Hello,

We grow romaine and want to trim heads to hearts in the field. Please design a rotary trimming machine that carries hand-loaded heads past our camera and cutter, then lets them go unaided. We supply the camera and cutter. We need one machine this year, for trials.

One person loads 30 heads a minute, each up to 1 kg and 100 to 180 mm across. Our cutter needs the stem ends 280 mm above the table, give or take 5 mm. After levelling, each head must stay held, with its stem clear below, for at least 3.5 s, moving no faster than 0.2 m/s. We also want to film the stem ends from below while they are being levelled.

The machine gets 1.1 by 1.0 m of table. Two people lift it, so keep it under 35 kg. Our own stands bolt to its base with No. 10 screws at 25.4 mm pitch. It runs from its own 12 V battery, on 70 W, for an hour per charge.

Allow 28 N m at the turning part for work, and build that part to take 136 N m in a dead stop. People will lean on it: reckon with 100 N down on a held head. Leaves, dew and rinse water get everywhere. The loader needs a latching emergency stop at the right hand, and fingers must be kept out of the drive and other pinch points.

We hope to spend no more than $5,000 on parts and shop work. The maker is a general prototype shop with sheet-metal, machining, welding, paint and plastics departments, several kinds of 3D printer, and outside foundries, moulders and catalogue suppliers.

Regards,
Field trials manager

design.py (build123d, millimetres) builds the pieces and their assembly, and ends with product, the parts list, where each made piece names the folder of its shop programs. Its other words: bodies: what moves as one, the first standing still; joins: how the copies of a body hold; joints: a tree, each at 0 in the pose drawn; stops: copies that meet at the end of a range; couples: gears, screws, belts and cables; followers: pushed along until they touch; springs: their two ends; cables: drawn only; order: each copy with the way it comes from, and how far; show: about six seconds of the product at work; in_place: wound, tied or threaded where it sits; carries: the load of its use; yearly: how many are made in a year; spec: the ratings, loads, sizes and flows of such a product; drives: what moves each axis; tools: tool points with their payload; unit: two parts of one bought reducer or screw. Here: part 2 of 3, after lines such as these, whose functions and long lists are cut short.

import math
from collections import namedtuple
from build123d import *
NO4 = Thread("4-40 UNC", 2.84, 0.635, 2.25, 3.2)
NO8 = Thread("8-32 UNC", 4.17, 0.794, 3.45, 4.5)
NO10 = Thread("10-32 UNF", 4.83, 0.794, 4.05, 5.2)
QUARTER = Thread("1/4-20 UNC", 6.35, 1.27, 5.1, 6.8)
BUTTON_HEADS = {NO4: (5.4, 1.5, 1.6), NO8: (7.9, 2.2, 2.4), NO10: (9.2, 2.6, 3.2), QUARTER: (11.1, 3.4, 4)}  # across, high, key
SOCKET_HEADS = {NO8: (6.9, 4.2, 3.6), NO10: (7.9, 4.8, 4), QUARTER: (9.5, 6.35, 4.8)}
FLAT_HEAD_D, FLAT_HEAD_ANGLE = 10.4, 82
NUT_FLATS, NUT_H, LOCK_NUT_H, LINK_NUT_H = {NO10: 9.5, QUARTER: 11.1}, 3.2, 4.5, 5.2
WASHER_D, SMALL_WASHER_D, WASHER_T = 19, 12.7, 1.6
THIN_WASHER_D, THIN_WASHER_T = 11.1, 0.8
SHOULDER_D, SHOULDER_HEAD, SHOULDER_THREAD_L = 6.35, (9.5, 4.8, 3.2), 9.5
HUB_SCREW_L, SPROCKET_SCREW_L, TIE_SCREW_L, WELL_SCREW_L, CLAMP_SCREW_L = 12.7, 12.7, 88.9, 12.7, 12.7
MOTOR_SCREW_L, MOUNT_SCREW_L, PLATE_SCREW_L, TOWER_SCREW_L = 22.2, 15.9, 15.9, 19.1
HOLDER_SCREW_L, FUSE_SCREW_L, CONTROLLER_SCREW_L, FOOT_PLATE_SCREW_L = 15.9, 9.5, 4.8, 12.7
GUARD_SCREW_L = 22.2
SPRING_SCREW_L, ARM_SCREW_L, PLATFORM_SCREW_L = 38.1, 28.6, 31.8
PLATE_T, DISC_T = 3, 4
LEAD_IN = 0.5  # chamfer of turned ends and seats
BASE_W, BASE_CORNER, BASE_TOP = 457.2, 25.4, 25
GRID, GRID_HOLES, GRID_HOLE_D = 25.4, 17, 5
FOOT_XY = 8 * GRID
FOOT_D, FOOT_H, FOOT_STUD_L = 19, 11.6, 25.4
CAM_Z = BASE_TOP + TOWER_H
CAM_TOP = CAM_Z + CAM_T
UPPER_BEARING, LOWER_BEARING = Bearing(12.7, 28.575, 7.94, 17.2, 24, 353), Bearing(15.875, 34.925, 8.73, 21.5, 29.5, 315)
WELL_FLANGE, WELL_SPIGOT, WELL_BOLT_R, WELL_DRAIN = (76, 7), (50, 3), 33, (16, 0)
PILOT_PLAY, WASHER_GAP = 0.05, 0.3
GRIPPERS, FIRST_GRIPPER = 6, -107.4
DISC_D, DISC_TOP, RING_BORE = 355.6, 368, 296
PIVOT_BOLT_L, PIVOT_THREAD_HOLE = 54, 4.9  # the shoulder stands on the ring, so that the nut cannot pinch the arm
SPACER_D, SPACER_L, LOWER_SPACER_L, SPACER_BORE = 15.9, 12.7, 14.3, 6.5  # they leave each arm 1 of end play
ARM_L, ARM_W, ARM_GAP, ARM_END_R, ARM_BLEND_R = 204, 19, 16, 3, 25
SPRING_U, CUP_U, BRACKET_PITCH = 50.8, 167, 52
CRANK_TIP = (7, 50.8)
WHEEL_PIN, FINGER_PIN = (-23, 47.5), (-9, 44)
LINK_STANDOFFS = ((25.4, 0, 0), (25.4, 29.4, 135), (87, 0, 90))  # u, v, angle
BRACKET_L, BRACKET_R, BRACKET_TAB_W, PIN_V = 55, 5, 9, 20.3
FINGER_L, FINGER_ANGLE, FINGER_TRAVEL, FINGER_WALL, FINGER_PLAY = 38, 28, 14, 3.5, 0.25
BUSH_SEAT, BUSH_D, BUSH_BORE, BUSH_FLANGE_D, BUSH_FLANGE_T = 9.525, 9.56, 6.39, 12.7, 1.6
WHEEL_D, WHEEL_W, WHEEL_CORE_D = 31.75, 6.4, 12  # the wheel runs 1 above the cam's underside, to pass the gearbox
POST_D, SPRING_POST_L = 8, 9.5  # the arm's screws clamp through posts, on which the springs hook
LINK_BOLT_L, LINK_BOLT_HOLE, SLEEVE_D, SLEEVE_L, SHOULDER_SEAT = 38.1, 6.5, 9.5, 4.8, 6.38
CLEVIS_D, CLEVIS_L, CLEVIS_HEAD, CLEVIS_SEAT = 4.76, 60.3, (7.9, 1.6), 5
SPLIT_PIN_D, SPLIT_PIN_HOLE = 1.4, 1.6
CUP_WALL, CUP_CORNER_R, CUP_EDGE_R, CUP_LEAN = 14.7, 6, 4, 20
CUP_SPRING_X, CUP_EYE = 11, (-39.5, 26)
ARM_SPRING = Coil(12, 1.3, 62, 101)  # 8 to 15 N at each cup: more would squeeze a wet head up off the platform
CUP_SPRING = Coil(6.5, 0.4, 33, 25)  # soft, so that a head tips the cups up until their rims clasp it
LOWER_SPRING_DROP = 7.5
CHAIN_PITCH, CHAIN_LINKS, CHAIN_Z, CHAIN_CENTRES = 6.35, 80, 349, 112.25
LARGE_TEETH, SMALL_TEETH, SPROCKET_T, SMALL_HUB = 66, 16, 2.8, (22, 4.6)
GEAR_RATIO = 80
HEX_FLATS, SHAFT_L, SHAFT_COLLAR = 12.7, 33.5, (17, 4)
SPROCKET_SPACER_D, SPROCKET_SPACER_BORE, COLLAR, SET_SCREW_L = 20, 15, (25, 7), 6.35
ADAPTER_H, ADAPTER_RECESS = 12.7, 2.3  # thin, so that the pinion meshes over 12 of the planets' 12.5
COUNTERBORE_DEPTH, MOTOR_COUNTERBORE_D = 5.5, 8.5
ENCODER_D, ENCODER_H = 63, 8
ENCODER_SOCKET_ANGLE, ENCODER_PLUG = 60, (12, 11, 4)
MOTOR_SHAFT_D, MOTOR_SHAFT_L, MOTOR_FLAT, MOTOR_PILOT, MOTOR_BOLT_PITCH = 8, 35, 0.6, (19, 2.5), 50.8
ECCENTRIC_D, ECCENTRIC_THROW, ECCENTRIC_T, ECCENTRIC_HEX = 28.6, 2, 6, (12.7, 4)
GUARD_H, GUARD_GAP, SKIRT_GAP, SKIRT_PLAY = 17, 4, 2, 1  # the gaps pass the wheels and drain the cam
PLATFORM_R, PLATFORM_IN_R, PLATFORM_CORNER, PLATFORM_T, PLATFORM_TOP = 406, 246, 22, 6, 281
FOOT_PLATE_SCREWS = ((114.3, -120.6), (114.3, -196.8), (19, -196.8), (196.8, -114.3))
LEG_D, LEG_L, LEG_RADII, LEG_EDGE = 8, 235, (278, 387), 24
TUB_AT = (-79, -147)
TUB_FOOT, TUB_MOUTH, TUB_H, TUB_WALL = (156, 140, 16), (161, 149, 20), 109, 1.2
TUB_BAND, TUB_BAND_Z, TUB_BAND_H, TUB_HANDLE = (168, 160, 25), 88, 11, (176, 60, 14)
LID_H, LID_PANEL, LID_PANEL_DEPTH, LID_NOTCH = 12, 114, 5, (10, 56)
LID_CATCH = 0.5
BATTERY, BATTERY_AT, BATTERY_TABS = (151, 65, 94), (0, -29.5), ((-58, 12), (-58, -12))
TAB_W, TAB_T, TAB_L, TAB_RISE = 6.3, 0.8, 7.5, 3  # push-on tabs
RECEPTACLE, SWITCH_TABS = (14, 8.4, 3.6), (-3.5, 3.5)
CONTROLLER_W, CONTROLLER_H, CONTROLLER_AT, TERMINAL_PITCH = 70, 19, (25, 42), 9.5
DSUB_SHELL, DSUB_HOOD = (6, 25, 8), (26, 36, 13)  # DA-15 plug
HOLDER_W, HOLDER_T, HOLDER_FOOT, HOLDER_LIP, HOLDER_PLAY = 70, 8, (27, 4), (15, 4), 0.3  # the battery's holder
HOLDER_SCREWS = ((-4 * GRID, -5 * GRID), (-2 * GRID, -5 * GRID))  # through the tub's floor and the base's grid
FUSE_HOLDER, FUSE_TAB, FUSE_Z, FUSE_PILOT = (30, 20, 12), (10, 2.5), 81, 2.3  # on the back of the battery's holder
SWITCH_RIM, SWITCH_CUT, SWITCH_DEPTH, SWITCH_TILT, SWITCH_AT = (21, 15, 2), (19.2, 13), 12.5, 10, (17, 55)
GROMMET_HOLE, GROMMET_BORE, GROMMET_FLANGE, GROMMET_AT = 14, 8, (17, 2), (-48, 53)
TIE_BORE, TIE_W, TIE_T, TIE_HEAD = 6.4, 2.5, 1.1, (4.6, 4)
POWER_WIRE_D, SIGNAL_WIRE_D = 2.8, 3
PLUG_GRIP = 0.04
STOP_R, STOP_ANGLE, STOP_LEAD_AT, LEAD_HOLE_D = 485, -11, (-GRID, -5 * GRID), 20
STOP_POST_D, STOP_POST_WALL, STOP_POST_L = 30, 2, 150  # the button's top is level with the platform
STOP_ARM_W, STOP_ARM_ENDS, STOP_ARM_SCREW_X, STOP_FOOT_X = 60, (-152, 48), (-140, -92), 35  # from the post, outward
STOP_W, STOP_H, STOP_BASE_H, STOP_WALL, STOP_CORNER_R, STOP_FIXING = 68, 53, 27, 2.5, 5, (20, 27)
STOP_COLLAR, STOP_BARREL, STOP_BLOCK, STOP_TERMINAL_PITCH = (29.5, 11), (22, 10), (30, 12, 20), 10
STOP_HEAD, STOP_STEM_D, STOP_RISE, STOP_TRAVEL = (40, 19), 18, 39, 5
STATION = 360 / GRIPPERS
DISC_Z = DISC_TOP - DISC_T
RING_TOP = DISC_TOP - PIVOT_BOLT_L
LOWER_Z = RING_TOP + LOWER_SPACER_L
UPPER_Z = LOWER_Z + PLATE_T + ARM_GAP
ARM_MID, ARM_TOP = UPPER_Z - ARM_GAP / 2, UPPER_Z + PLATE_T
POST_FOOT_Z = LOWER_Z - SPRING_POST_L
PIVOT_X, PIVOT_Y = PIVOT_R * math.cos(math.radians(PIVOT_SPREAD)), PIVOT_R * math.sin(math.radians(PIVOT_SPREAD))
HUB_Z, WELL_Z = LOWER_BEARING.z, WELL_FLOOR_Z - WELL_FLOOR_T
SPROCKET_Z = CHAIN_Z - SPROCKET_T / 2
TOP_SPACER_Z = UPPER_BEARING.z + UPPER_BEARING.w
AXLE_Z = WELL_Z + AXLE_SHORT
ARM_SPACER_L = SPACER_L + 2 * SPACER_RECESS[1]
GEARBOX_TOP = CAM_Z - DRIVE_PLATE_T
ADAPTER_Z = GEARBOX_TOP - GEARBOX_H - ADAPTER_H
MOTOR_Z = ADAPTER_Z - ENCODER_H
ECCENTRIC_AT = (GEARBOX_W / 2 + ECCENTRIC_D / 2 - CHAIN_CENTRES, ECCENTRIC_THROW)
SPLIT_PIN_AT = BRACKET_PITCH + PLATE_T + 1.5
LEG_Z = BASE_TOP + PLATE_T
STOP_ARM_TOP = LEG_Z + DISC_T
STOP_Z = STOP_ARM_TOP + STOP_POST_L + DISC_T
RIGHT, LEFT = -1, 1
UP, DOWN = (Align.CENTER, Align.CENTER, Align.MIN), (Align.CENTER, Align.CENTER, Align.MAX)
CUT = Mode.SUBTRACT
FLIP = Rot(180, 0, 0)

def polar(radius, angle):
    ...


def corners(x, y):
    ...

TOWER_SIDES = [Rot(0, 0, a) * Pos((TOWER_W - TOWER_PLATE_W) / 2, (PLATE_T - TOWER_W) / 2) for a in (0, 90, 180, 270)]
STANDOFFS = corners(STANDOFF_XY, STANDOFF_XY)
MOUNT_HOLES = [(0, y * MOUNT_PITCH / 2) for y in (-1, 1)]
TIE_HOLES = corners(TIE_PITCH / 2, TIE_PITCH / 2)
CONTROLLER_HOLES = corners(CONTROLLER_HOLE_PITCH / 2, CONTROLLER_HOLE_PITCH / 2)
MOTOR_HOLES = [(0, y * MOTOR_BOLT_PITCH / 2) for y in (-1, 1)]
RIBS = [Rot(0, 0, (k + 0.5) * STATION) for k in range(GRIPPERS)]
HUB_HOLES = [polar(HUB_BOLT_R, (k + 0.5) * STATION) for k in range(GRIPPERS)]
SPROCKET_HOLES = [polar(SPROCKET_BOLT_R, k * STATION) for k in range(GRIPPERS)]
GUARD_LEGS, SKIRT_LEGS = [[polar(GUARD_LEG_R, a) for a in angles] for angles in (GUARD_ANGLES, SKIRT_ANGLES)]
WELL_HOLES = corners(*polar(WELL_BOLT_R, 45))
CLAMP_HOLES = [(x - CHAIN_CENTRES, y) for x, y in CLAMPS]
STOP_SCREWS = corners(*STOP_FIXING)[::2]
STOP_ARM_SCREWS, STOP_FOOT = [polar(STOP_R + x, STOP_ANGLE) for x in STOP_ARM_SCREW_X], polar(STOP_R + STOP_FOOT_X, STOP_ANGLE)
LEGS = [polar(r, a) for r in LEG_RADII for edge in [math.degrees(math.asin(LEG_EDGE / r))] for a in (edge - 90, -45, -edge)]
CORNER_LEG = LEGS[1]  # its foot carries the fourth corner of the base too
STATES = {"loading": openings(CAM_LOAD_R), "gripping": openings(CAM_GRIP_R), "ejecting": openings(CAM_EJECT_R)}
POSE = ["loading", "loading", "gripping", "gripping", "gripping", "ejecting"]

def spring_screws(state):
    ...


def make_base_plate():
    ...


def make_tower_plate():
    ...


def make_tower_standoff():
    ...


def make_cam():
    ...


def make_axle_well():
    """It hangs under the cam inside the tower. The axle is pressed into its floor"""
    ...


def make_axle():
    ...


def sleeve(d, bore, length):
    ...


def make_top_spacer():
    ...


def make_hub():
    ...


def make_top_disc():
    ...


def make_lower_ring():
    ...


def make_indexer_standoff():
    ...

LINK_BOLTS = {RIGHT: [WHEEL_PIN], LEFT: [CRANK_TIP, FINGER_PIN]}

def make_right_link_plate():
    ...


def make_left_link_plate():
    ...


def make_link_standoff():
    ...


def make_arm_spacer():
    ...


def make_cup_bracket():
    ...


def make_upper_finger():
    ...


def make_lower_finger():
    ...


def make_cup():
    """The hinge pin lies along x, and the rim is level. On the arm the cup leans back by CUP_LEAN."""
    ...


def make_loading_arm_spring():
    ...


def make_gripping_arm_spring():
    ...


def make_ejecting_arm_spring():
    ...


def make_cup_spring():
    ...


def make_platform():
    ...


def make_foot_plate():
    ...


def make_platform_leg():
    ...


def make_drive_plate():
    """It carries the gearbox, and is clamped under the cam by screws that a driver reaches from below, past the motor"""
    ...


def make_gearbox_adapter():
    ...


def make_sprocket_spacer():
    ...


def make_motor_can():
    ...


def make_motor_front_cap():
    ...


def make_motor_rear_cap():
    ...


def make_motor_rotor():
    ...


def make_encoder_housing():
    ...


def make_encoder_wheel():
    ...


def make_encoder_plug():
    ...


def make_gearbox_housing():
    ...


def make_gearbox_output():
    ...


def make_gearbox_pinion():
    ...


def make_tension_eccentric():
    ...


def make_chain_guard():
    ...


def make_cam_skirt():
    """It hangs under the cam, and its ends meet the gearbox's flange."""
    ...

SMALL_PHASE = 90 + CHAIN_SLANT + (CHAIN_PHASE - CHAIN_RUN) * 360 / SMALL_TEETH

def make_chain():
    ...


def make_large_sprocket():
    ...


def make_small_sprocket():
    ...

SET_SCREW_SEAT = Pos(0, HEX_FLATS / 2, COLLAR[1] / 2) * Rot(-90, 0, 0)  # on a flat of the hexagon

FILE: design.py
def make_shaft_collar():
    with BuildPart() as collar:
        with BuildSketch():
            Circle(COLLAR[0] / 2)
            RegularPolygon(HEX_FLATS / 2 + 0.02, 6, major_radius=False, mode=CUT)
        extrude(amount=COLLAR[1])
        with Locations(SET_SCREW_SEAT):
            Cylinder(NO8.d / 2, COLLAR[0] / 2, align=UP, mode=CUT)
    return collar.part


def make_set_screw():
    with BuildPart() as screw:
        Cylinder(NO8.d / 2, SET_SCREW_L, align=UP)
        chamfer(screw.edges().filter_by(GeomType.CIRCLE), 0.5)
        with BuildSketch(Plane.XY.offset(SET_SCREW_L)):
            RegularPolygon(1, 6, major_radius=False)
        extrude(amount=-2.5, mode=CUT)
    return screw.part


# Bearings and standard parts


def make_inner_ring(bearing):
    return sleeve(bearing.inner_d, bearing.bore, bearing.w)


def make_outer_ring(bearing):
    with BuildPart() as ring:
        add(sleeve(bearing.d, bearing.outer_bore, bearing.w))
        with Locations((0, 0, 0.3)):  # balls and seals
            add(sleeve(bearing.outer_bore, bearing.inner_d + 0.1, bearing.w - 0.6))
    return ring.part


def make_bush():
    with BuildPart() as bush:
        Cylinder(BUSH_FLANGE_D / 2, BUSH_FLANGE_T, align=UP)
        Cylinder(BUSH_D / 2, PLATE_T, align=DOWN)
        chamfer(bush.edges().sort_by(Axis.Z)[0], 0.3)
        Hole(BUSH_BORE / 2)
        chamfer(bush.edges().filter_by(GeomType.CIRCLE).group_by(SortBy.RADIUS)[0], LEAD_IN)
    return bush.part


def make_spacer(length):
    with BuildPart() as spacer:
        add(sleeve(SPACER_D, SPACER_BORE, length))
        chamfer(spacer.edges().filter_by(GeomType.CIRCLE).group_by(SortBy.RADIUS)[0], LEAD_IN)
    return spacer.part


def make_post(length):
    return sleeve(POST_D, NO10.clear, length)


def make_follower_core():
    with BuildPart() as core:
        Cylinder(WHEEL_CORE_D / 2, WHEEL_W)
        Cylinder(WHEEL_CORE_D / 2 + 2, WHEEL_W / 2)  # balls and inner race
        Cylinder(SLEEVE_D / 2, ARM_GAP)  # the inner ring reaches from plate to plate
        Hole(SHOULDER_SEAT / 2)
        ends = core.edges().filter_by(GeomType.CIRCLE).group_by(Axis.Z)
        chamfer([*ends[0], *ends[-1]], 0.3)
    return core.part


def make_follower_wheel():
    with BuildPart() as wheel:
        Cylinder(WHEEL_D / 2, WHEEL_W)
        chamfer(wheel.edges().filter_by(GeomType.CIRCLE), 0.3)
        Hole(WHEEL_CORE_D / 2 + 0.1)
        Cylinder(WHEEL_CORE_D / 2 + 2.03, WHEEL_W / 2 + 0.1, mode=CUT)
    return wheel.part


def socket_screw(thread, length, head, shoulder=0, dome=False):
    """The head bears on z = 0 and the shank points down."""
    d, height, key = head
    with BuildPart() as screw:
        with BuildSketch(Plane.XZ):
            with BuildLine():
                if dome:
                    Polyline((0.7 * key, height), (0, height), (0, 0), (d / 2, 0), (d / 2, 0.4))
                    RadiusArc((0.7 * key, height), (d / 2, 0.4), 0.55 * d)
                else:
                    Polyline((0, 0), (d / 2, 0), (d / 2, height - 0.4), (d / 2 - 0.4, height), (0, height), close=True)
            make_face()
        revolve(axis=Axis.Z)
        if shoulder:
            Cylinder(SHOULDER_D / 2, shoulder, align=DOWN)
        Cylinder(thread.d / 2, shoulder + length, align=DOWN)
        chamfer(screw.edges().sort_by(Axis.Z)[0], 0.4)
        with BuildSketch(Plane.XY.offset(height)):
            RegularPolygon(key / 2, 6, major_radius=False)
        extrude(amount=-0.6 * height, mode=CUT)
    return screw.part


def make_button_screw(thread, length):
    return socket_screw(thread, length, BUTTON_HEADS[thread], dome=True)


def make_cap_screw(thread, length):
    return socket_screw(thread, length, SOCKET_HEADS[thread])


def make_pivot_bolt():
    return socket_screw(NO10, SHOULDER_THREAD_L, SHOULDER_HEAD, PIVOT_BOLT_L)


FLAT_HEAD_H = (FLAT_HEAD_D - NO10.d) / 2 / math.tan(math.radians(FLAT_HEAD_ANGLE / 2))


def make_platform_screw():
    with BuildPart() as screw:
        Cone(NO10.d / 2, FLAT_HEAD_D / 2, FLAT_HEAD_H, align=DOWN)
        Cylinder(NO10.d / 2, PLATFORM_SCREW_L, align=DOWN)
        with BuildSketch():
            RegularPolygon(BUTTON_HEADS[NO10][2] / 2, 6, major_radius=False)
        extrude(amount=-2, mode=CUT)
    return screw.part


def make_nut(thread=NO10, height=NUT_H):
    with BuildPart() as nut:
        with BuildSketch():
            RegularPolygon(NUT_FLATS[thread] / 2, 6, major_radius=False)
        extrude(amount=max(NUT_H, height - 1.6))
        Cylinder(NUT_FLATS[thread] / 2 - 0.4, height, align=UP)  # a lock nut's crown
        Hole(thread.d / 2)
    return nut.part


def make_washer(d):
    return sleeve(d, QUARTER.clear, WASHER_T)


def make_thin_washer():
    return sleeve(THIN_WASHER_D, NO10.clear, THIN_WASHER_T)


def make_levelling_foot():
    with BuildPart() as foot:
        Cone(FOOT_D / 2, FOOT_D / 2 - 3, FOOT_H, align=UP)
        Cylinder(NO10.d / 2, FOOT_H + FOOT_STUD_L, align=UP)
        chamfer(foot.edges().sort_by(Axis.Z)[-1], 0.4)
    return foot.part


def make_clevis_pin():
    with BuildPart() as pin:
        Cylinder(CLEVIS_HEAD[0] / 2, CLEVIS_HEAD[1], align=UP)
        Cylinder(CLEVIS_D / 2, CLEVIS_L, align=DOWN)
        ends = pin.edges().filter_by(GeomType.CIRCLE).sort_by(Axis.Z)
        chamfer([ends[0], ends[-1]], 0.5)
        with Locations(Location((0, 0, -SPLIT_PIN_AT), (0, 90, 0))):
            Hole(SPLIT_PIN_HOLE / 2)
    return pin.part


def make_split_pin():
    half, r = SPLIT_PIN_D / 2, CLEVIS_D / 2
    with BuildPart() as pin:
        with BuildSketch():  # the eye, the shank through the pin, and the legs bent apart
            Polygon((r + 0.5, half - 0.1), (-r - 0.2, half - 0.1), (-r - 1.6, 3.4), (-r - 2.1, 3.1), (-r - 0.6, 0), (-r - 2.1, -3.1), (-r - 1.6, -3.4),
                    (-r - 0.2, 0.1 - half), (r + 0.5, 0.1 - half), align=None)
            with Locations((r + 1.7, 0)):
                Circle(SPLIT_PIN_D)
                Circle(half, mode=CUT)
        extrude(amount=0.45, both=True)
    return pin.part


# Electronics box, about the middle of its underside


def tub_outline(z, inset=0):
    return [foot + (mouth - foot) * z / TUB_H - inset * n for foot, mouth, n in zip(TUB_FOOT, TUB_MOUTH, (2, 2, 1))]


TUB_DRAFT = [math.degrees(math.atan((TUB_MOUTH[i] - TUB_FOOT[i]) / 2 / TUB_H)) for i in (0, 1)]
SWITCH_SEAT = Pos(-tub_outline(SWITCH_AT[1])[0] / 2, *SWITCH_AT) * Rot(0, -90 - TUB_DRAFT[0], 0) * Rot(0, 0, 90)
GROMMET_SEAT, CONTROLLER_SEAT = [Pos(x, tub_outline(z)[1] / 2, z) * Rot(-90 - TUB_DRAFT[1], 0, 0) for x, z in (GROMMET_AT, CONTROLLER_AT)]
FLOOR_GROMMET_SEAT = Pos(Vector(STOP_LEAD_AT) - Vector(TUB_AT)) * FLIP
TUB_HOLES = [Vector(at) - Vector(TUB_AT) for at in HOLDER_SCREWS]
HOLDER_AT = Vector((TUB_HOLES[0].X + TUB_HOLES[1].X) / 2, BATTERY_AT[1] + BATTERY[1] / 2)
FUSE_SEAT = Pos(0, HOLDER_T, FUSE_Z) * Rot(-90, 0, 0)
FUSE_EYE = Pos(0, (FUSE_HOLDER[1] + FUSE_TAB[0]) / 2)


def make_tub():
    with BuildPart() as tub:
        for z in (0, TUB_H):
            with BuildSketch(Plane.XY.offset(z)):
                RectangleRounded(*tub_outline(z))
        loft(ruled=True)
        with BuildSketch(Plane.XY.offset(TUB_BAND_Z)):  # the turned-down band with its two handles
            RectangleRounded(*TUB_BAND)
            RectangleRounded(*TUB_HANDLE)
        extrude(amount=TUB_BAND_H)
        with BuildSketch(Plane.XY.offset(TUB_BAND_Z)):
            RectangleRounded(TUB_BAND[0] - 2 * TUB_WALL, TUB_BAND[1] - 2 * TUB_WALL, TUB_BAND[2] - TUB_WALL)
            RectangleRounded(*tub_outline(TUB_H), mode=CUT)
        extrude(amount=TUB_BAND_H - TUB_WALL, mode=CUT)
        with BuildSketch(Plane.XY.offset(TUB_H)):  # the bead that the lid snaps over
            RectangleRounded(*tub_outline(TUB_H, -LID_CATCH - 0.2))
        extrude(amount=-2)
        for z in (TUB_WALL, TUB_H):
            with BuildSketch(Plane.XY.offset(z)):
                RectangleRounded(*tub_outline(z, TUB_WALL))
        loft(ruled=True, mode=CUT)
        with Locations(SWITCH_SEAT):
            Box(*SWITCH_CUT, 4 * TUB_WALL, mode=CUT)
        with Locations(GROMMET_SEAT, FLOOR_GROMMET_SEAT):
            Cylinder(GROMMET_HOLE / 2, 4 * TUB_WALL, mode=CUT)
        with Locations(*TUB_HOLES):
            Cylinder(NO10.clear / 2, 4 * TUB_WALL, mode=CUT)
        with Locations(*[CONTROLLER_SEAT * Pos(x, y) for x, y in CONTROLLER_HOLES]):
            Cylinder(NO4.clear / 2, 4 * TUB_WALL, mode=CUT)
    return tub.part


def make_lid():
    """It lies on the tub's mouth at z = 0."""
    inside, crown = LID_CATCH + 0.3, LID_H - 9
    with BuildPart() as lid:
        with BuildSketch(Plane.XY.offset(crown)):
            RectangleRounded(*tub_outline(TUB_H, -inside - TUB_WALL))
        extrude(amount=-LID_H)
        fillet(lid.faces().sort_by(Axis.Z)[-1].edges(), 2.5)
        with BuildSketch():
            RectangleRounded(*tub_outline(TUB_H, -inside))
        extrude(amount=-LID_H, mode=CUT)
        with BuildSketch(Plane.XY.offset(-2.1)):  # the catch under the tub's bead
            RectangleRounded(*tub_outline(TUB_H, -inside))
            RectangleRounded(*tub_outline(TUB_H, LID_CATCH - inside), mode=CUT)
        extrude(amount=-1.5)
        with BuildSketch():  # the sunk panel for stacking
            Rectangle(LID_PANEL + 2 * TUB_WALL, LID_PANEL + 2 * TUB_WALL)
        extrude(amount=crown - LID_PANEL_DEPTH - TUB_WALL)
        with BuildSketch(Plane.XY.offset(crown)):
            Rectangle(LID_PANEL, LID_PANEL)
        extrude(amount=-LID_PANEL_DEPTH, mode=CUT)
        with BuildSketch(Plane.XY.offset(crown)):  # thumb notches over the handles
            with Locations((-TUB_MOUTH[0] / 2, 0), (TUB_MOUTH[0] / 2, 0)):
                RectangleRounded(2 * LID_NOTCH[0], LID_NOTCH[1], LID_NOTCH[0] - 1)
        extrude(amount=TUB_WALL - crown, mode=CUT)
    return lid.part


def make_battery():
    with BuildPart() as battery:
        with BuildSketch():
            RectangleRounded(*BATTERY[:2], 3)
        extrude(amount=BATTERY[2])
        with Locations(*[(x, y, BATTERY[2]) for x, y in BATTERY_TABS]):
            with Locations((-TAB_T / 2, 0)):
                Box(TAB_T, TAB_W, TAB_RISE + TAB_T / 2, align=UP)
            with Locations((TAB_L / 2, 0, TAB_RISE)):
                Box(TAB_L, TAB_W, TAB_T)
    return battery.part


def make_battery_holder():
    """It shuts the battery in against the tub's front corners, and its foot clamps the tub to the base"""
    (foot, foot_t), (lip, lip_t), under = HOLDER_FOOT, HOLDER_LIP, BATTERY[2] + HOLDER_PLAY
    with BuildPart() as holder:
        with BuildSketch(Plane.YZ) as section:
            Polygon((0, 0), (foot, 0), (foot, foot_t), (HOLDER_T, foot_t), (HOLDER_T, under + lip_t), (-lip, under + lip_t), (-lip, under), (0, under), align=None)
            fillet([section.vertices().sort_by_distance(at)[0] for at in ((HOLDER_T, foot_t), (HOLDER_T, under + lip_t), (-lip, under + lip_t))], 2.5)
        extrude(amount=HOLDER_W / 2, both=True)
        with Locations(*[at - HOLDER_AT for at in TUB_HOLES]):
            Hole(NO10.clear / 2)
        with Locations(FUSE_SEAT * FUSE_EYE):
            Hole(FUSE_PILOT / 2)
    return holder.part


def make_receptacle():
    with BuildPart() as receptacle:
        with Locations((RECEPTACLE[0] / 2, 0)):
            Box(*RECEPTACLE)
        Box(2 * TAB_L, TAB_W, TAB_T - PLUG_GRIP, mode=CUT)
    return receptacle.part


def make_fuse_holder():
    with BuildPart() as holder:
        Box(*FUSE_HOLDER, align=UP)
        fillet(holder.edges().filter_by(Axis.Z), 2)
        with Locations(FUSE_EYE):
            Box(FUSE_TAB[0], *FUSE_TAB, align=UP)
            Hole(NO4.clear / 2)
    return holder.part


BOARD_Z, BOARD_T, STRIP_W, STRIP_H, CASE_WALL = 4.5, 1.6, 9, 11, 1.5
BOARD_W = CONTROLLER_W - 2 * CASE_WALL
BRIDGES_AT, PROCESSOR_AT, CAPACITORS_AT = (6, 12), (0, -18), ((22, -10), (22, -22))
TERMINALS = [((2.5 - i) * TERMINAL_PITCH, CONTROLLER_W / 2, BOARD_Z + BOARD_T + 5) for i in range(6)]  # M2-, M2+, supply, ground, M1+, M1-
DSUB_SEAT = Pos(-CONTROLLER_W / 2, -8, BOARD_Z + BOARD_T + DSUB_SHELL[2] / 2 + 1) * Rot(0, 0, 180)


def make_controller_case():
    with BuildPart() as case:
        Box(CONTROLLER_W, CONTROLLER_W, CONTROLLER_H, align=UP)
        with Locations((0, CASE_WALL, BOARD_Z)):
            Box(BOARD_W, CONTROLLER_W, CONTROLLER_H - BOARD_Z - CASE_WALL, align=UP, mode=CUT)
        with Locations((0, CONTROLLER_W / 2, BOARD_Z)):  # open over the terminal screws
            Box(BOARD_W, 2 * STRIP_W, CONTROLLER_H, align=UP, mode=CUT)
        with Locations(DSUB_SEAT):
            Box(DSUB_SHELL[0], DSUB_SHELL[1] + 2, DSUB_SHELL[2] + 2, mode=CUT)
        with Locations(*CONTROLLER_HOLES):
            Cylinder(NO4.d / 2, BOARD_Z, align=UP, mode=CUT)
    return case.part


def make_controller_board():
    with BuildPart() as board:
        with Locations((0, 0, BOARD_Z)):
            Box(BOARD_W, BOARD_W, BOARD_T, align=UP)
        with Locations((0, 0, BOARD_Z + BOARD_T)):
            with Locations((0, (CONTROLLER_W - STRIP_W) / 2)):
                Box(len(TERMINALS) * TERMINAL_PITCH, STRIP_W, STRIP_H, align=UP)
            with Locations(BRIDGES_AT):
                with GridLocations(11, 11, 4, 2):  # two bridges
                    Box(6, 7, 2.3, align=UP)
            with Locations(PROCESSOR_AT):
                Box(10, 10, 1.4, align=UP)
            with Locations(*CAPACITORS_AT):
                Cylinder(5, 10.5, align=UP)
        with Locations(DSUB_SEAT):
            with Locations((-DSUB_SHELL[0], 0)):
                Box(2 * DSUB_SHELL[0], DSUB_SHELL[1] + 2, DSUB_SHELL[2] + 2)
            Box(2 * DSUB_SHELL[0], DSUB_SHELL[1], DSUB_SHELL[2] - PLUG_GRIP, mode=CUT)
    return board.part


def make_signal_plug():
    with BuildPart() as plug:
        Box(2 * DSUB_SHELL[0], *DSUB_SHELL[1:])
        with BuildSketch():
            length, width, _ = DSUB_HOOD
            Polygon((0, -width / 2), (length / 3, -width / 2), (length, -width / 6), (length, width / 6), (length / 3, width / 2), (0, width / 2), align=None)
        extrude(amount=DSUB_HOOD[2] / 2, both=True)
    return plug.part


def make_switch_housing():
    with BuildPart() as housing:
        with BuildSketch():
            RectangleRounded(*SWITCH_RIM[:2], 1)
        extrude(amount=SWITCH_RIM[2])
        Box(SWITCH_CUT[0] - 0.3, SWITCH_CUT[1] - 0.3, SWITCH_DEPTH, align=DOWN)
        with BuildSketch(Plane.XZ):  # snap wedges
            end = SWITCH_CUT[0] / 2 - 0.2
            Polygon((end, -TUB_WALL), (end, -8), (end + 0.75, -TUB_WALL - 0.2), align=None)
            mirror(about=Plane.YZ)
        extrude(amount=3, both=True)
        with Locations((0, 0, -4.6)):
            Box(SWITCH_CUT[0] - 2.3, SWITCH_CUT[1] - 1.7, SWITCH_DEPTH, align=UP, mode=CUT)
        with Locations(Location((0, 0, SWITCH_RIM[2] / 2), (90, 0, 0))):
            Cylinder(0.65, SWITCH_CUT[1] - 0.8, mode=CUT)
        with Locations(*[(x, 0, -SWITCH_DEPTH) for x in SWITCH_TABS]):
            Box(TAB_T, TAB_W, TAB_L, align=DOWN)
    return housing.part


def make_switch_rocker():
    r, top = SWITCH_CUT[0] / 2 - 1.3, SWITCH_RIM[2] / 2 + 0.3
    end = top + r * math.tan(math.radians(SWITCH_TILT))
    with BuildPart() as rocker:
        with BuildSketch(Plane.XZ):
            Circle(r)
            Polygon((0, top), (-r, end), (-r, -2), (r, -2), (r, end), align=None, mode=Mode.INTERSECT)
        extrude(amount=SWITCH_CUT[1] / 2 - 1, both=True)
        Cylinder(0.6, SWITCH_CUT[1] - 0.9, rotation=(90, 0, 0))
    return rocker.part


def make_grommet():
    d, t = GROMMET_FLANGE
    with BuildPart() as grommet:
        with Locations((0, 0, t / 2), (0, 0, -TUB_WALL - t / 2)):
            Cylinder(d / 2, t)
        fillet(grommet.edges().filter_by(GeomType.CIRCLE), 0.4 * t)
        Cylinder(GROMMET_HOLE / 2, TUB_WALL, align=DOWN)
        Hole(GROMMET_BORE / 2)
    return grommet.part


def make_cable_tie():
    with BuildPart() as tie:
        with BuildSketch():
            Circle(TIE_BORE / 2 + TIE_T)
            with Locations((0, -TIE_BORE / 2)):
                Rectangle(*TIE_HEAD, align=(Align.CENTER, Align.MAX))
            Circle(TIE_BORE / 2 + 0.05, mode=CUT)
        extrude(amount=-TIE_W)
    return tie.part


# The emergency stop's stand: a tube, fillet-welded between two plates


def make_stop_arm():
    """It is screwed on the foot plate, and a foot of its own takes the blow."""
    inner, outer = STOP_ARM_ENDS
    with BuildPart() as plate:
        with BuildSketch():
            with Locations(((inner + outer) / 2, 0)):
                RectangleRounded(outer - inner, STOP_ARM_W, PLATFORM_CORNER / 2)
            Circle(LEAD_HOLE_D / 2, mode=CUT)
            with Locations(*[(x, 0) for x in (*STOP_ARM_SCREW_X, STOP_FOOT_X)]):
                Circle(NO10.clear / 2, mode=CUT)
        extrude(amount=DISC_T)
    return plate.part


def make_stop_post():
    return sleeve(STOP_POST_D, STOP_POST_D - 2 * STOP_POST_WALL, STOP_POST_L)


def make_stop_plate():
    with BuildPart() as plate:
        with BuildSketch():
            RectangleRounded(STOP_W, STOP_W, STOP_CORNER_R)
            Circle(LEAD_HOLE_D / 2, mode=CUT)
            with Locations(*STOP_SCREWS):
                Circle(NO10.clear / 2, mode=CUT)
        extrude(amount=-DISC_T)
    return plate.part


# Emergency stop station, about the middle of its underside


def make_stop_base():
    with BuildPart() as base:
        with BuildSketch():
            RectangleRounded(STOP_W, STOP_W, STOP_CORNER_R)
        extrude(amount=STOP_BASE_H)
        offset(amount=-STOP_WALL, openings=base.faces().sort_by(Axis.Z)[-1])
        with Locations(*STOP_SCREWS):
            Hole(NO10.clear / 2)
        with Locations((0, 0, STOP_WALL)):  # the knock-out for the grommet
            CounterBoreHole(GROMMET_HOLE / 2, LEAD_HOLE_D / 2, STOP_WALL - TUB_WALL)
    return base.part


def make_stop_lid():
    with BuildPart() as lid:
        with BuildSketch(Plane.XY.offset(STOP_BASE_H)):
            RectangleRounded(STOP_W, STOP_W, STOP_CORNER_R)
        extrude(amount=STOP_H - STOP_BASE_H)
        offset(amount=-STOP_WALL, openings=lid.faces().sort_by(Axis.Z)[0])
        fillet(lid.faces().sort_by(Axis.Z)[-1].edges(), 2)
        with Locations((0, 0, STOP_H)):
            Hole(STOP_BARREL[0] / 2 + 0.1)
            with GridLocations(STOP_W - 13, STOP_W - 13, 2, 2):  # its four captive screws
                Hole(3, 1.5)
    return lid.part


def make_stop_contact():
    with BuildPart() as contact:
        with Locations((0, 0, STOP_H)):
            Cylinder(STOP_COLLAR[0] / 2, STOP_COLLAR[1], align=UP)
            fillet(contact.edges().group_by(Axis.Z)[-1], 1.2)
            Cylinder(STOP_BARREL[0] / 2, STOP_BARREL[1], align=DOWN)
        with Locations((0, 0, STOP_H - STOP_WALL)):  # the fixing ring under the lid
            Cylinder(STOP_COLLAR[0] / 2, STOP_BARREL[1] / 2, align=DOWN)
        with Locations((0, 0, STOP_H - STOP_BARREL[1])):
            Box(*STOP_BLOCK, align=DOWN)
        with Locations((0, 0, STOP_H + STOP_COLLAR[1])):
            Hole(STOP_STEM_D / 2 + 0.15, STOP_TRAVEL + 1)
    return contact.part


def make_stop_button():
    with BuildPart() as button:
        with Locations((0, 0, STOP_H + STOP_RISE)):
            Cylinder(STOP_HEAD[0] / 2, STOP_HEAD[1], align=DOWN)
            fillet(button.edges().group_by(Axis.Z)[-1], STOP_HEAD[1] / 2)
            fillet(button.edges().group_by(Axis.Z)[0], 1.5)
            Cylinder(STOP_STEM_D / 2, STOP_RISE - STOP_COLLAR[1] + 1, align=DOWN)
    return button.part


# Where things stand

CAROUSEL = Rot(0, 0, FIRST_GRIPPER)
DRIVE = Pos(-CHAIN_CENTRES, 0, 0)
OUTPUT = DRIVE * Rot(0, 0, SMALL_PHASE)
COLLAR_SEAT = OUTPUT * Pos(0, 0, CHAIN_Z + SPROCKET_T / 2 + SMALL_HUB[1])
MOTOR = DRIVE * Pos(0, 0, MOTOR_Z)
ENCODER_SOCKET = MOTOR * Rot(0, 0, ENCODER_SOCKET_ANGLE) * Pos(ENCODER_D / 2, 0, ENCODER_H / 2)
TUB = Pos(*TUB_AT, BASE_TOP)
BATTERY_SEAT = TUB * Pos(*BATTERY_AT, TUB_WALL)
CONTROLLER = TUB * CONTROLLER_SEAT * Pos(0, 0, -TUB_WALL) * FLIP
HOLDER = TUB * Pos(HOLDER_AT.X, HOLDER_AT.Y, TUB_WALL)
HOLDER_FOOT_TOP = BASE_TOP + TUB_WALL + HOLDER_FOOT[1]
FUSE = HOLDER * FUSE_SEAT
STOP_STAND = Rot(0, 0, STOP_ANGLE) * Pos(STOP_R, 0)
STOP = STOP_STAND * Pos(0, 0, STOP_Z)
GROMMET, FLOOR_GROMMET = TUB * GROMMET_SEAT, TUB * FLOOR_GROMMET_SEAT
GROMMETS = [GROMMET, FLOOR_GROMMET, STOP * FLIP]
SWITCH = TUB * SWITCH_SEAT
RECEPTACLES = [*[BATTERY_SEAT * Pos(x + 0.5, y, BATTERY[2] + TAB_RISE) for x, y in BATTERY_TABS],
               *[SWITCH * Pos(x, 0, -SWITCH_DEPTH - 0.5) * Rot(0, 90, 0) for x in SWITCH_TABS]]
UPRIGHT = Rot(90, 0, 0)
BASE_FEET = corners(FOOT_XY, FOOT_XY)[:3]
ALL = range(GRIPPERS)
ARMS = [(k, side) for k in ALL for side in (RIGHT, LEFT)]


def station(k):
    return Rot(0, 0, FIRST_GRIPPER + k * STATION)


def arm(k, side, u=0, v=0, z=0):
    return station(k) * Pos(PIVOT_X, side * PIVOT_Y) * Rot(0, 0, side * STATES[POSE[k]][side]) * Pos(u, -side * v, z)


def pivot(k, side, z):
    return station(k) * Pos(PIVOT_X, side * PIVOT_Y, z)


def wheel_pin(k, z):
    return arm(k, RIGHT, *WHEEL_PIN, z)


def crank_tip(k, z):
    return arm(k, LEFT, *CRANK_TIP, z) * Rot(0, 0, FINGER_ANGLE)


def hinge(k, side):
    """On the cup's pin, with y towards the lettuce."""
    return arm(k, side, CUP_U, PIN_V, ARM_MID) * Rot(0, 0, 90 + side * 90)


def clevis(k, side, v):
    return arm(k, side, CUP_U + (BRACKET_PITCH + PLATE_T) / 2, v, ARM_MID) * Rot(0, 90, 0)


def hooked(frame, start, end, bar_d, coil, flat):
    """A spring from one bar to another, its hooks lying square to flat."""
    way = (Vector(end) - Vector(start)).normalized()
    return frame * Plane(Vector(start) - way * (bar_d + coil.wire) / 2, x_dir=way.cross(Vector(flat)), z_dir=way).location


ARM_SPRINGS = [(k, hooked(station(k), *[(*p, z) for p in spring_screws(POSE[k])], POST_D, ARM_SPRING, (0, 0, 1))) for k in ALL for z in (ARM_MID, LOWER_Z - LOWER_SPRING_DROP)]
CUP_SPRINGS = [hooked(hinge(*a), (x, -2 * PIN_V, 0), (x, *CUP_EYE), CLEVIS_D, CUP_SPRING, (1, 0, 0)) for a in ARMS for x in (-CUP_SPRING_X, CUP_SPRING_X)]
FINGER_HEIGHTS = (LOWER_Z - WASHER_T - PLATE_T, ARM_TOP + WASHER_T)
SLEEVE_HEIGHTS = (LOWER_Z - SLEEVE_L, ARM_TOP)
LINK_BOLT_PLACES = [(arm(k, side, *at, ARM_MID), ARM_GAP / 2 + PLATE_T + (SLEEVE_L if side == RIGHT else WASHER_T + PLATE_T))
                    for k, side in ARMS for at in LINK_BOLTS[side]]  # each with half of what it clamps

LOCK_NUTS = [*[pivot(*a, RING_TOP - DISC_T) for a in ARMS],
             *[arm(*a, u, 0, z) for a in ARMS for u, z in ((SPRING_U, POST_FOOT_Z - THIN_WASHER_T), (CUP_U, LOWER_Z))],
             *[Pos(x, y, BASE_TOP - PLATE_T) for x, y in FOOT_PLATE_SCREWS + HOLDER_SCREWS], *[Pos(x, y, BASE_TOP) for x, y in STOP_ARM_SCREWS],
             *[STOP * Pos(x, y, -DISC_T) for x, y in STOP_SCREWS]]

if __name__ == "__main__":
    right_plate, left_plate, link_standoff, bracket, cup = make_right_link_plate(), make_left_link_plate(), make_link_standoff(), make_cup_bracket(), make_cup()
    tower_plate, tower_standoff, rib, leg, foot = make_tower_plate(), make_tower_standoff(), make_indexer_standoff(), make_platform_leg(), make_levelling_foot()
    upper_finger, lower_finger, wheel, wheel_core = make_upper_finger(), make_lower_finger(), make_follower_wheel(), make_follower_core()
    bush, spacer, arm_spacer = make_bush(), make_spacer(SPACER_L), make_arm_spacer()
    loading_spring, gripping_spring, ejecting_spring, cup_spring = make_loading_arm_spring(), make_gripping_arm_spring(), make_ejecting_arm_spring(), make_cup_spring()
    nut, lock_nut, washer, clevis_pin, split_pin, receptacle = make_nut(), make_nut(NO10, LOCK_NUT_H), make_washer(WASHER_D), make_clevis_pin(), make_split_pin(), make_receptacle()
    finger_spacer, finger_washer, wheel_sleeve = make_spacer(ARM_GAP), make_washer(SMALL_WASHER_D), sleeve(SLEEVE_D, BUSH_BORE, SLEEVE_L)
    lower_spacer, arm_post, spring_post, thin_washer = make_spacer(LOWER_SPACER_L), make_post(ARM_GAP), make_post(SPRING_POST_L), make_thin_washer()
    pivot_bolt, platform_screw, link_bolt, link_nut = make_pivot_bolt(), make_platform_screw(), make_cap_screw(QUARTER, LINK_BOLT_L), make_nut(QUARTER, LINK_NUT_H)
    tower_screw, axle_bolt = make_button_screw(QUARTER, TOWER_SCREW_L), make_button_screw(QUARTER, PLATE_SCREW_L)
    hub_screw, sprocket_screw, well_screw = make_button_screw(NO8, HUB_SCREW_L), make_button_screw(NO10, SPROCKET_SCREW_L), make_cap_screw(NO10, WELL_SCREW_L)
    spring_screw, arm_screw, mount_screw = make_button_screw(NO10, SPRING_SCREW_L), make_button_screw(NO10, ARM_SCREW_L), make_button_screw(NO10, MOUNT_SCREW_L)
    tie_screw, motor_screw, clamp_screw = make_cap_screw(NO8, TIE_SCREW_L), make_cap_screw(NO10, MOTOR_SCREW_L), make_cap_screw(NO10, CLAMP_SCREW_L)
    holder_screw, controller_screw, foot_plate_screw = make_button_screw(NO10, HOLDER_SCREW_L), make_button_screw(NO4, CONTROLLER_SCREW_L), make_button_screw(NO10, FOOT_PLATE_SCREW_L)
    guard_screw, grommet, cable_tie = make_button_screw(NO8, GUARD_SCREW_L), make_grommet(), make_cable_tie()
    assembly = Compound(children=[
        Pos(0, 0, BASE_TOP - PLATE_T) * make_base_plate(),  # Base plate-1
        *[Pos(x, y) * foot for x, y in [*BASE_FEET, *LEGS, STOP_FOOT]],  # Levelling foot
        *[Pos(x, y, z) * nut for z in (BASE_TOP - PLATE_T - NUT_H, BASE_TOP) for x, y in BASE_FEET],  # Base nut
        *[side * Pos(0, 0, BASE_TOP) * UPRIGHT * tower_plate for side in TOWER_SIDES],  # Tower plate
        *[Pos(x, y, BASE_TOP) * tower_standoff for x, y in STANDOFFS],  # Tower standoff
        *[Pos(x, y) * end * tower_screw for end in (Pos(0, 0, BASE_TOP - PLATE_T) * FLIP, Pos(0, 0, CAM_TOP)) for x, y in STANDOFFS],  # Tower screw
        Pos(0, 0, CAM_Z) * make_cam(),  # Cam-1
        Pos(0, 0, WELL_Z) * make_axle_well(),  # Axle well-1
        *[Pos(x, y, CAM_Z - WELL_FLANGE[1]) * FLIP * well_screw for x, y in WELL_HOLES],  # Well screw
        Pos(0, 0, AXLE_Z) * make_axle(),  # Axle-1
        *[Pos(0, 0, z) * washer for z in (WELL_Z - WASHER_T, DISC_TOP + WASHER_GAP)],  # Axle washer
        *[end * axle_bolt for end in (Pos(0, 0, WELL_Z - WASHER_T) * FLIP, Pos(0, 0, DISC_TOP + WASHER_GAP + WASHER_T))],  # Axle bolt
        Pos(0, 0, TOP_SPACER_Z) * make_top_spacer(),  # Top spacer-1
        Pos(0, 0, UPPER_BEARING.z) * make_inner_ring(UPPER_BEARING),  # Bearing inner ring-1
        Pos(0, 0, UPPER_BEARING.z) * make_outer_ring(UPPER_BEARING),  # Bearing outer ring-1
        Pos(0, 0, LOWER_BEARING.z) * make_inner_ring(LOWER_BEARING),  # Lower bearing inner ring-1
        Pos(0, 0, LOWER_BEARING.z) * make_outer_ring(LOWER_BEARING),  # Lower bearing outer ring-1
        CAROUSEL * Pos(0, 0, HUB_Z) * make_hub(),  # Hub-1
        CAROUSEL * Pos(0, 0, CHAIN_Z) * make_large_sprocket(),  # Large sprocket-1
        *[CAROUSEL * Pos(x, y, SPROCKET_Z) * FLIP * sprocket_screw for x, y in SPROCKET_HOLES],  # Sprocket screw
        *[CAROUSEL * Pos(x, y, DISC_TOP) * hub_screw for x, y in HUB_HOLES],  # Hub screw
        CAROUSEL * Pos(0, 0, DISC_Z) * make_top_disc(),  # Top disc-1
        CAROUSEL * Pos(0, 0, RING_TOP - DISC_T) * make_lower_ring(),  # Lower ring-1
        *[CAROUSEL * place * Pos(0, 0, RING_TOP) * UPRIGHT * rib for place in RIBS],  # Indexer standoff
        *[pivot(*a, DISC_TOP) * pivot_bolt for a in ARMS],  # Pivot bolt
        *[pivot(*a, RING_TOP) * lower_spacer for a in ARMS],  # Lower pivot spacer
        *[pivot(*a, ARM_TOP) * spacer for a in ARMS],  # Pivot spacer
        *[pivot(*a, ARM_MID - ARM_SPACER_L / 2) * arm_spacer for a in ARMS],  # Arm spacer
        *[arm(k, RIGHT, z=z) * right_plate for k in ALL for z in (LOWER_Z, UPPER_Z)],  # Right link plate
        *[arm(k, LEFT, z=z) * left_plate for k in ALL for z in (LOWER_Z, UPPER_Z)],  # Left link plate
        *[arm(*a) * face * bush for a in ARMS for face in (Pos(0, 0, LOWER_Z + PLATE_T), Pos(0, 0, UPPER_Z) * FLIP)],  # Bush
        *[arm(k, side, u, v, ARM_MID) * Rot(0, 0, -side * angle) * UPRIGHT * link_standoff for k, side in ARMS for u, v, angle in LINK_STANDOFFS],  # Link standoff
        *[arm(*a, CUP_U + end * BRACKET_PITCH / 2, 0, ARM_MID) * Rot(0, 0, 90) * UPRIGHT * bracket for a in ARMS for end in (-1, 1)],  # Cup bracket
        *[arm(*a, u, 0, LOWER_Z + PLATE_T) * arm_post for a in ARMS for u in (SPRING_U, CUP_U)],  # Arm post
        *[arm(*a, SPRING_U, 0, POST_FOOT_Z) * spring_post for a in ARMS],  # Spring post
        *[arm(*a, SPRING_U, 0, POST_FOOT_Z) * FLIP * thin_washer for a in ARMS],  # Post washer
        *[arm(*a, SPRING_U, 0, ARM_TOP) * spring_screw for a in ARMS],  # Spring screw
        *[arm(*a, CUP_U, 0, ARM_TOP) * arm_screw for a in ARMS],  # Arm screw
        *[place * FLIP * lock_nut for place in LOCK_NUTS],  # Lock nut
        *[crank_tip(k, FINGER_HEIGHTS[1]) * upper_finger for k in ALL],  # Upper finger
        *[crank_tip(k, FINGER_HEIGHTS[0]) * lower_finger for k in ALL],  # Lower finger
        *[arm(k, LEFT, *at, LOWER_Z + PLATE_T) * finger_spacer for k in ALL for at in LINK_BOLTS[LEFT]],  # Finger spacer
        *[arm(k, LEFT, *at, z) * finger_washer for k in ALL for z in (LOWER_Z - WASHER_T, ARM_TOP) for at in LINK_BOLTS[LEFT]],  # Finger washer
        *[wheel_pin(k, z) * wheel_sleeve for k in ALL for z in SLEEVE_HEIGHTS],  # Wheel sleeve
        *[wheel_pin(k, ARM_MID) * wheel_core for k in ALL],  # Follower core
        *[wheel_pin(k, ARM_MID) * wheel for k in ALL],  # Follower wheel
        *[place * Pos(0, 0, half) * link_bolt for place, half in LINK_BOLT_PLACES],  # Link bolt
        *[place * Pos(0, 0, -half) * FLIP * link_nut for place, half in LINK_BOLT_PLACES],  # Link nut
        *[hinge(*a) * Rot(CUP_LEAN, 0, 0) * cup for a in ARMS],  # Cup
        *[clevis(*a, v) * clevis_pin for a in ARMS for v in (PIN_V, -PIN_V)],  # Clevis pin
        *[clevis(*a, v) * Pos(0, 0, -SPLIT_PIN_AT) * FLIP * Rot(0, 0, 180) * split_pin for a in ARMS for v in (PIN_V, -PIN_V)],  # Split pin
        *[place * cup_spring for place in CUP_SPRINGS],  # Cup spring
        *[place * loading_spring for k, place in ARM_SPRINGS if POSE[k] == "loading"],  # Loading arm spring
        *[place * gripping_spring for k, place in ARM_SPRINGS if POSE[k] == "gripping"],  # Gripping arm spring
        *[place * ejecting_spring for k, place in ARM_SPRINGS if POSE[k] == "ejecting"],  # Ejecting arm spring
        MOTOR * make_motor_can(),  # Motor can-1
        MOTOR * make_motor_front_cap(),  # Motor front cap-1
        MOTOR * make_motor_rear_cap(),  # Motor rear cap-1
        MOTOR * make_motor_rotor(),  # Motor rotor-1
        MOTOR * make_encoder_housing(),  # Encoder housing-1
        MOTOR * make_encoder_wheel(),  # Encoder wheel-1
        ENCODER_SOCKET * make_encoder_plug(),  # Encoder plug-1
        DRIVE * Pos(0, 0, ADAPTER_Z) * make_gearbox_adapter(),  # Gearbox adapter-1
        *[DRIVE * Pos(x, y, ADAPTER_Z + ADAPTER_H - COUNTERBORE_DEPTH) * motor_screw for x, y in MOTOR_HOLES],  # Motor screw
        DRIVE * Pos(0, 0, GEARBOX_TOP) * make_gearbox_housing(),  # Gearbox housing-1
        OUTPUT * Pos(0, 0, GEARBOX_TOP) * make_gearbox_output(),  # Gearbox output-1
        MOTOR * Pos(0, 0, MOTOR_SHAFT_L) * make_gearbox_pinion(),  # Gearbox pinion-1
        *[DRIVE * Pos(x, y, GEARBOX_TOP - COUNTERBORE_DEPTH) * tie_screw for x, y in TIE_HOLES],  # Gearbox screw
        DRIVE * Pos(0, 0, GEARBOX_TOP) * make_drive_plate(),  # Drive plate-1
        *[DRIVE * Pos(x, y, CAM_Z) * mount_screw for x, y in MOUNT_HOLES],  # Mount screw
        *[Pos(x, y, GEARBOX_TOP) * FLIP * thin_washer for x, y in CLAMP_HOLES],  # Mount washer
        *[Pos(x, y, GEARBOX_TOP - THIN_WASHER_T) * FLIP * clamp_screw for x, y in CLAMP_HOLES],  # Clamp screw
        Pos(*ECCENTRIC_AT, CAM_Z) * make_tension_eccentric(),  # Tension eccentric-1
        Pos(*ECCENTRIC_AT, CAM_Z - ECCENTRIC_T - ECCENTRIC_HEX[1]) * FLIP * mount_screw,  # Eccentric screw-1
        OUTPUT * Pos(0, 0, GEARBOX_TOP + SHAFT_COLLAR[1]) * make_sprocket_spacer(),  # Sprocket spacer-1
        OUTPUT * Pos(0, 0, CHAIN_Z) * make_small_sprocket(),  # Small sprocket-1
        COLLAR_SEAT * make_shaft_collar(),  # Shaft collar-1
        COLLAR_SEAT * SET_SCREW_SEAT * make_set_screw(),  # Set screw-1
        Pos(0, 0, CHAIN_Z) * make_chain(),  # Chain-1
        Pos(0, 0, CAM_TOP) * make_chain_guard(),  # Chain guard-1
        *[Pos(x, y, CAM_TOP + GUARD_H) * guard_screw for x, y in GUARD_LEGS],  # Guard screw
        Pos(0, 0, CAM_Z) * make_cam_skirt(),  # Cam skirt-1
        *[Pos(x, y, CAM_Z - GUARD_H) * FLIP * guard_screw for x, y in SKIRT_LEGS],  # Skirt screw
        Pos(0, 0, BASE_TOP) * make_foot_plate(),  # Foot plate-1
        *[Pos(x, y, LEG_Z) * foot_plate_screw for x, y in FOOT_PLATE_SCREWS],  # Foot plate screw
        *[Pos(x, y, LEG_Z) * leg for x, y in LEGS],  # Platform leg
        *[Pos(*at, BASE_TOP - NUT_H - (PLATE_T if at == CORNER_LEG else 0)) * nut for at in LEGS],  # Leg nut
        *[Pos(x, y, z) * nut for z in (LEG_Z + LEG_L, PLATFORM_TOP - PLATFORM_T - NUT_H) for x, y in LEGS],  # Platform nut
        Pos(0, 0, PLATFORM_TOP) * make_platform(),  # Platform-1
        *[Pos(x, y, PLATFORM_TOP) * platform_screw for x, y in LEGS],  # Platform screw
        TUB * make_tub(),  # Tub-1
        TUB * Pos(0, 0, TUB_H) * make_lid(),  # Lid-1
        BATTERY_SEAT * make_battery(),  # Battery-1
        CONTROLLER * make_controller_case(),  # Controller case-1
        CONTROLLER * make_controller_board(),  # Controller board-1
        *[TUB * CONTROLLER_SEAT * Pos(x, y) * controller_screw for x, y in CONTROLLER_HOLES],  # Controller screw
        CONTROLLER * DSUB_SEAT * make_signal_plug(),  # Signal plug-1
        HOLDER * make_battery_holder(),  # Battery holder-1
        *[Pos(x, y, HOLDER_FOOT_TOP) * thin_washer for x, y in HOLDER_SCREWS],  # Holder washer
        *[Pos(x, y, HOLDER_FOOT_TOP + THIN_WASHER_T) * holder_screw for x, y in HOLDER_SCREWS],  # Holder screw
        FUSE * make_fuse_holder(),  # Fuse holder-1
        FUSE * FUSE_EYE * Pos(0, 0, FUSE_TAB[1]) * make_button_screw(NO4, FUSE_SCREW_L),  # Fuse screw-1
        SWITCH * make_switch_housing(),  # Switch housing-1
        SWITCH * Pos(0, 0, SWITCH_RIM[2] / 2) * Rot(0, -SWITCH_TILT, 0) * make_switch_rocker(),  # Switch rocker-1
        *[place * receptacle for place in RECEPTACLES],  # Receptacle
        STOP_STAND * Pos(0, 0, LEG_Z) * make_stop_arm(),  # Stop arm-1
        STOP_STAND * Pos(0, 0, STOP_ARM_TOP) * make_stop_post(),  # Stop post-1
        STOP * make_stop_plate(),  # Stop plate-1
        *[Pos(x, y, STOP_ARM_TOP) * foot_plate_screw for x, y in STOP_ARM_SCREWS],  # Stop arm screw
        *[Pos(*STOP_FOOT, z) * nut for z in (LEG_Z - NUT_H, STOP_ARM_TOP)],  # Stop foot nut
        STOP * make_stop_base(),  # Stop base-1
        STOP * make_stop_lid(),  # Stop lid-1
        STOP * make_stop_contact(),  # Stop contact-1
        STOP * make_stop_button(),  # Stop button-1
        *[STOP * Pos(x, y, STOP_WALL) * foot_plate_screw for x, y in STOP_SCREWS],  # Stop screw
        *[place * grommet for place in GROMMETS],  # Grommet
        *[place * Pos(0, 0, -TUB_WALL - GROMMET_FLANGE[1]) * cable_tie for place in GROMMETS],  # Cable tie
    ])


def copies(piece, count, group=0):
    """The names of count copies; group says which lot of that many."""
    return [f"{piece}-{group * count + i + 1}" for i in range(count)]


def point(place, *at):
    return list((place * Pos(*(at or (0, 0, 0)))).position)


def way(place, *direction):
    return list((place * Pos(*direction)).position - place.position)


def made(piece, material, finish):
    return {piece: {"folder": piece.lower().replace(" ", "_"), "material": material, "finish": finish}}


def bought(name, material, finish, **more):
    return {"bought": name, "material": material, "finish": finish, **more}


def thread(size, top, bottom, male=True, at=(0, 0)):
    return {"male": male, "d": size.d, "pitch": size.pitch, "from": [*at, top], "to": [*at, bottom]}


def screw(kind, size, length, plain=0):
    return bought(f"{kind} {size.name} x {length}", "alloy steel", "blackened steel", threads=[thread(size, -plain, -length)])


def put(names, direction=(0, 0, 1), travel=40, **more):
    return {"put": [names] if isinstance(names, str) else list(names), "from": list(direction), "travel": travel, **more}


X, BACK, Y, ABOVE, BELOW = (1, 0, 0), (-1, 0, 0), (0, 1, 0), (0, 0, 1), (0, 0, -1)
SIDES = {RIGHT: "right", LEFT: "left"}
NUMBER = {a: i for i, a in enumerate(ARMS)}
ARM_SPRING_NAMES = [f"{POSE[k].title()} arm spring-{2 * POSE[:k].count(POSE[k]) + i}" for k in ALL for i in (1, 2)]


def named(what, k, side):
    return f"{SIDES[side]} {what} {k + 1}"


def arm_parts(k, side):
    n = NUMBER[k, side]
    own = slice(1) if side == RIGHT else slice(1, 3)
    crank = {RIGHT: {"sleeves": copies("Wheel sleeve", 2, k), "core": [f"Follower core-{k + 1}"]},
             LEFT: {"fingers": [f"Lower finger-{k + 1}", f"Upper finger-{k + 1}"], "spacers": copies("Finger spacer", 2, k), "washers": copies("Finger washer", 4, k)}}
    return {"plates": copies(f"{SIDES[side].title()} link plate", 2, k), "bushes": copies("Bush", 2, n), "spacer": [f"Arm spacer-{n + 1}"],
            "standoffs": copies("Link standoff", 3, n) + copies("Cup bracket", 2, n), "screws": [f"Spring screw-{n + 1}", f"Arm screw-{n + 1}"],
            "posts": copies("Arm post", 2, n), "lower post": [f"Spring post-{n + 1}", f"Post washer-{n + 1}"],
            "nuts": copies("Lock nut", 2, GRIPPERS + n), "pins": copies("Clevis pin", 2, n),
            "split pins": copies("Split pin", 2, n), "springs": copies("Cup spring", 2, n),
            "link bolts": copies("Link bolt", 3, k)[own], "link nuts": copies("Link nut", 3, k)[own], **crank[side]}


def arm_steps(k, side):
    """One arm is closed over its standoffs and spacers, and takes its cup."""
    parts, n, name = arm_parts(k, side), NUMBER[k, side], named("arm", k, side)
    inside, outside = [], []
    if side == LEFT:
        inside = [put(parts["spacers"], travel=8)]
        outside = [put(parts["washers"][2:], travel=5), put(parts["fingers"][1], travel=8), put(parts["link bolts"]),
                   put(parts["washers"][:2], BELOW, 15), put(parts["fingers"][0], BELOW, 15), put(parts["link nuts"], BELOW, 10)]
    return [{"group": f"{name} top", "steps": [{"put": parts["plates"][1:]}, put(parts["bushes"][1], BELOW, 8)]},
            {"group": name, "steps": [
                {"put": parts["plates"][:1]}, put(parts["bushes"][:1] + parts["standoffs"] + parts["posts"], travel=8), put(parts["spacer"], travel=8), *inside,
                put(f"@{name} top", travel=8), put(parts["screws"], travel=50), *[put(piece, BELOW, 20) for piece in parts["lower post"]], put(parts["nuts"], BELOW, 10), *outside,
                put(f"Cup-{n + 1}", way(hinge(k, side), 0, 1, 0), 60), put(parts["pins"], way(arm(k, side), 1, 0, 0), 65),
                {"put": parts["split pins"], "in_place": "opened"}, put(parts["springs"], way(hinge(k, side), 0, -1, 0), 25)]}]


def gripper_steps(k):
    """The wheel's bolt, with a sleeve at each end, joins the two arms."""
    right = arm_parts(k, RIGHT)
    return [*arm_steps(k, RIGHT), *arm_steps(k, LEFT),
            {"group": f"wheel bolt {k + 1}", "steps": [{"put": right["link bolts"]}, put(right["sleeves"][1], BELOW)]},
            {"group": f"gripper {k + 1}", "steps": [
                {"put": ["@" + named("arm", k, RIGHT)]}, put("@" + named("arm", k, LEFT), way(station(k), 0, 1, 0), 80),
                put([*right["core"], f"Follower wheel-{k + 1}"], way(station(k), -1, 0, 0), 30), put(f"@wheel bolt {k + 1}"),
                put(right["sleeves"][0], BELOW, 15), put(right["link nuts"], BELOW, 10)]}]


def stop_lead(side):
    """One of the two leads from the tub's floor, under the plates and up the post, to the stop's contact."""
    apart, low = side * (POWER_WIRE_D + 0.1) / 2, BASE_TOP / 2
    return [(FLOOR_GROMMET, (0, -apart, -8), ABOVE), (FLOOR_GROMMET, (0, -apart, 2), ABOVE), (FLOOR_GROMMET, (14, -apart, BASE_TOP - low), X),
            (Pos(GRID * 4, STOP.position.Y), (0, apart, low), X), (STOP_STAND, (-STOP_ARM_W, apart - 10, low), (1, 0.2, 0)), (STOP_STAND, (-16, apart, low), X),
            (STOP_STAND, (0, apart, LEG_Z), ABOVE), (STOP, (0, apart, -DISC_T), ABOVE), (STOP, (0, apart, 7), ABOVE),
            (STOP, (side * STOP_TERMINAL_PITCH / 2, 0, STOP_H - STOP_BARREL[1] - STOP_BLOCK[2]), ABOVE)]


def head_place(k):
    """Where the middle planes of a gripper's cups meet."""
    cos, sin = polar(1, STATES[POSE[k]][RIGHT])
    return point(station(k), PIVOT_X + (CUP_U + PIVOT_Y * sin) / cos, 0, HEAD_Z)


def wire(d, colour, *through):
    return {"d": d, "finish": f"{colour} rubber", "through": [["frame", point(place, *at), way(place, *heading)] for place, at, heading in through]}


STEEL, PAINT, BLACK = "mild steel S235", "#dfe0dc paint", "black plastic"
MOTOR_NAME = "brushed DC motor, CIM pattern, 12 V 340 W, 5300 rpm"
GEARBOX_NAME = f"planetary gearbox {GEAR_RATIO}:1, 1/2 in hexagon shaft, with pinion"
ENCODER_NAME = "optical incremental encoder, 2 channels, 5 V, for a CIM face"
CONTROLLER_NAME = "DC motor speed controller with PID, script and adjustable current limit, 2 x 20 A, 7 to 30 V"
BEARING_NAME, LOWER_BEARING_NAME = "ball bearing R8-2RS, 12.7 x 28.575 x 7.94", "ball bearing R10-2RS, 15.875 x 34.925 x 8.73"
FOLLOWER_NAME = "ball bearing track roller 31.75 x 6.4, bore 6.35, inner ring 16 wide"
STOP_NAME = "emergency stop station 68 x 68, 40 mm latching head, 1 NC, 20 A 14 V DC"
SWITCH_NAME = "rocker switch 21 x 15, 1-pole, 20 A 14 V DC"
NUT = bought(f"hexagon nut {NO10.name}", "steel", "zinc steel", threads=[thread(NO10, 0, NUT_H, False)])
THIN_WASHER = bought("washer No. 10, 11.1 x 0.8", "steel", "zinc steel")
LOCK_NUT = bought(f"thin nylon-insert lock nut {NO10.name}", "steel", "zinc steel", threads=[thread(NO10, 0, LOCK_NUT_H, False)])
BUTTON, CAP = "button head socket screw", "socket cap screw"
LOCKING_BUTTON, LOCKING_CAP = f"nylon-patch {BUTTON}", f"nylon-patch {CAP}"
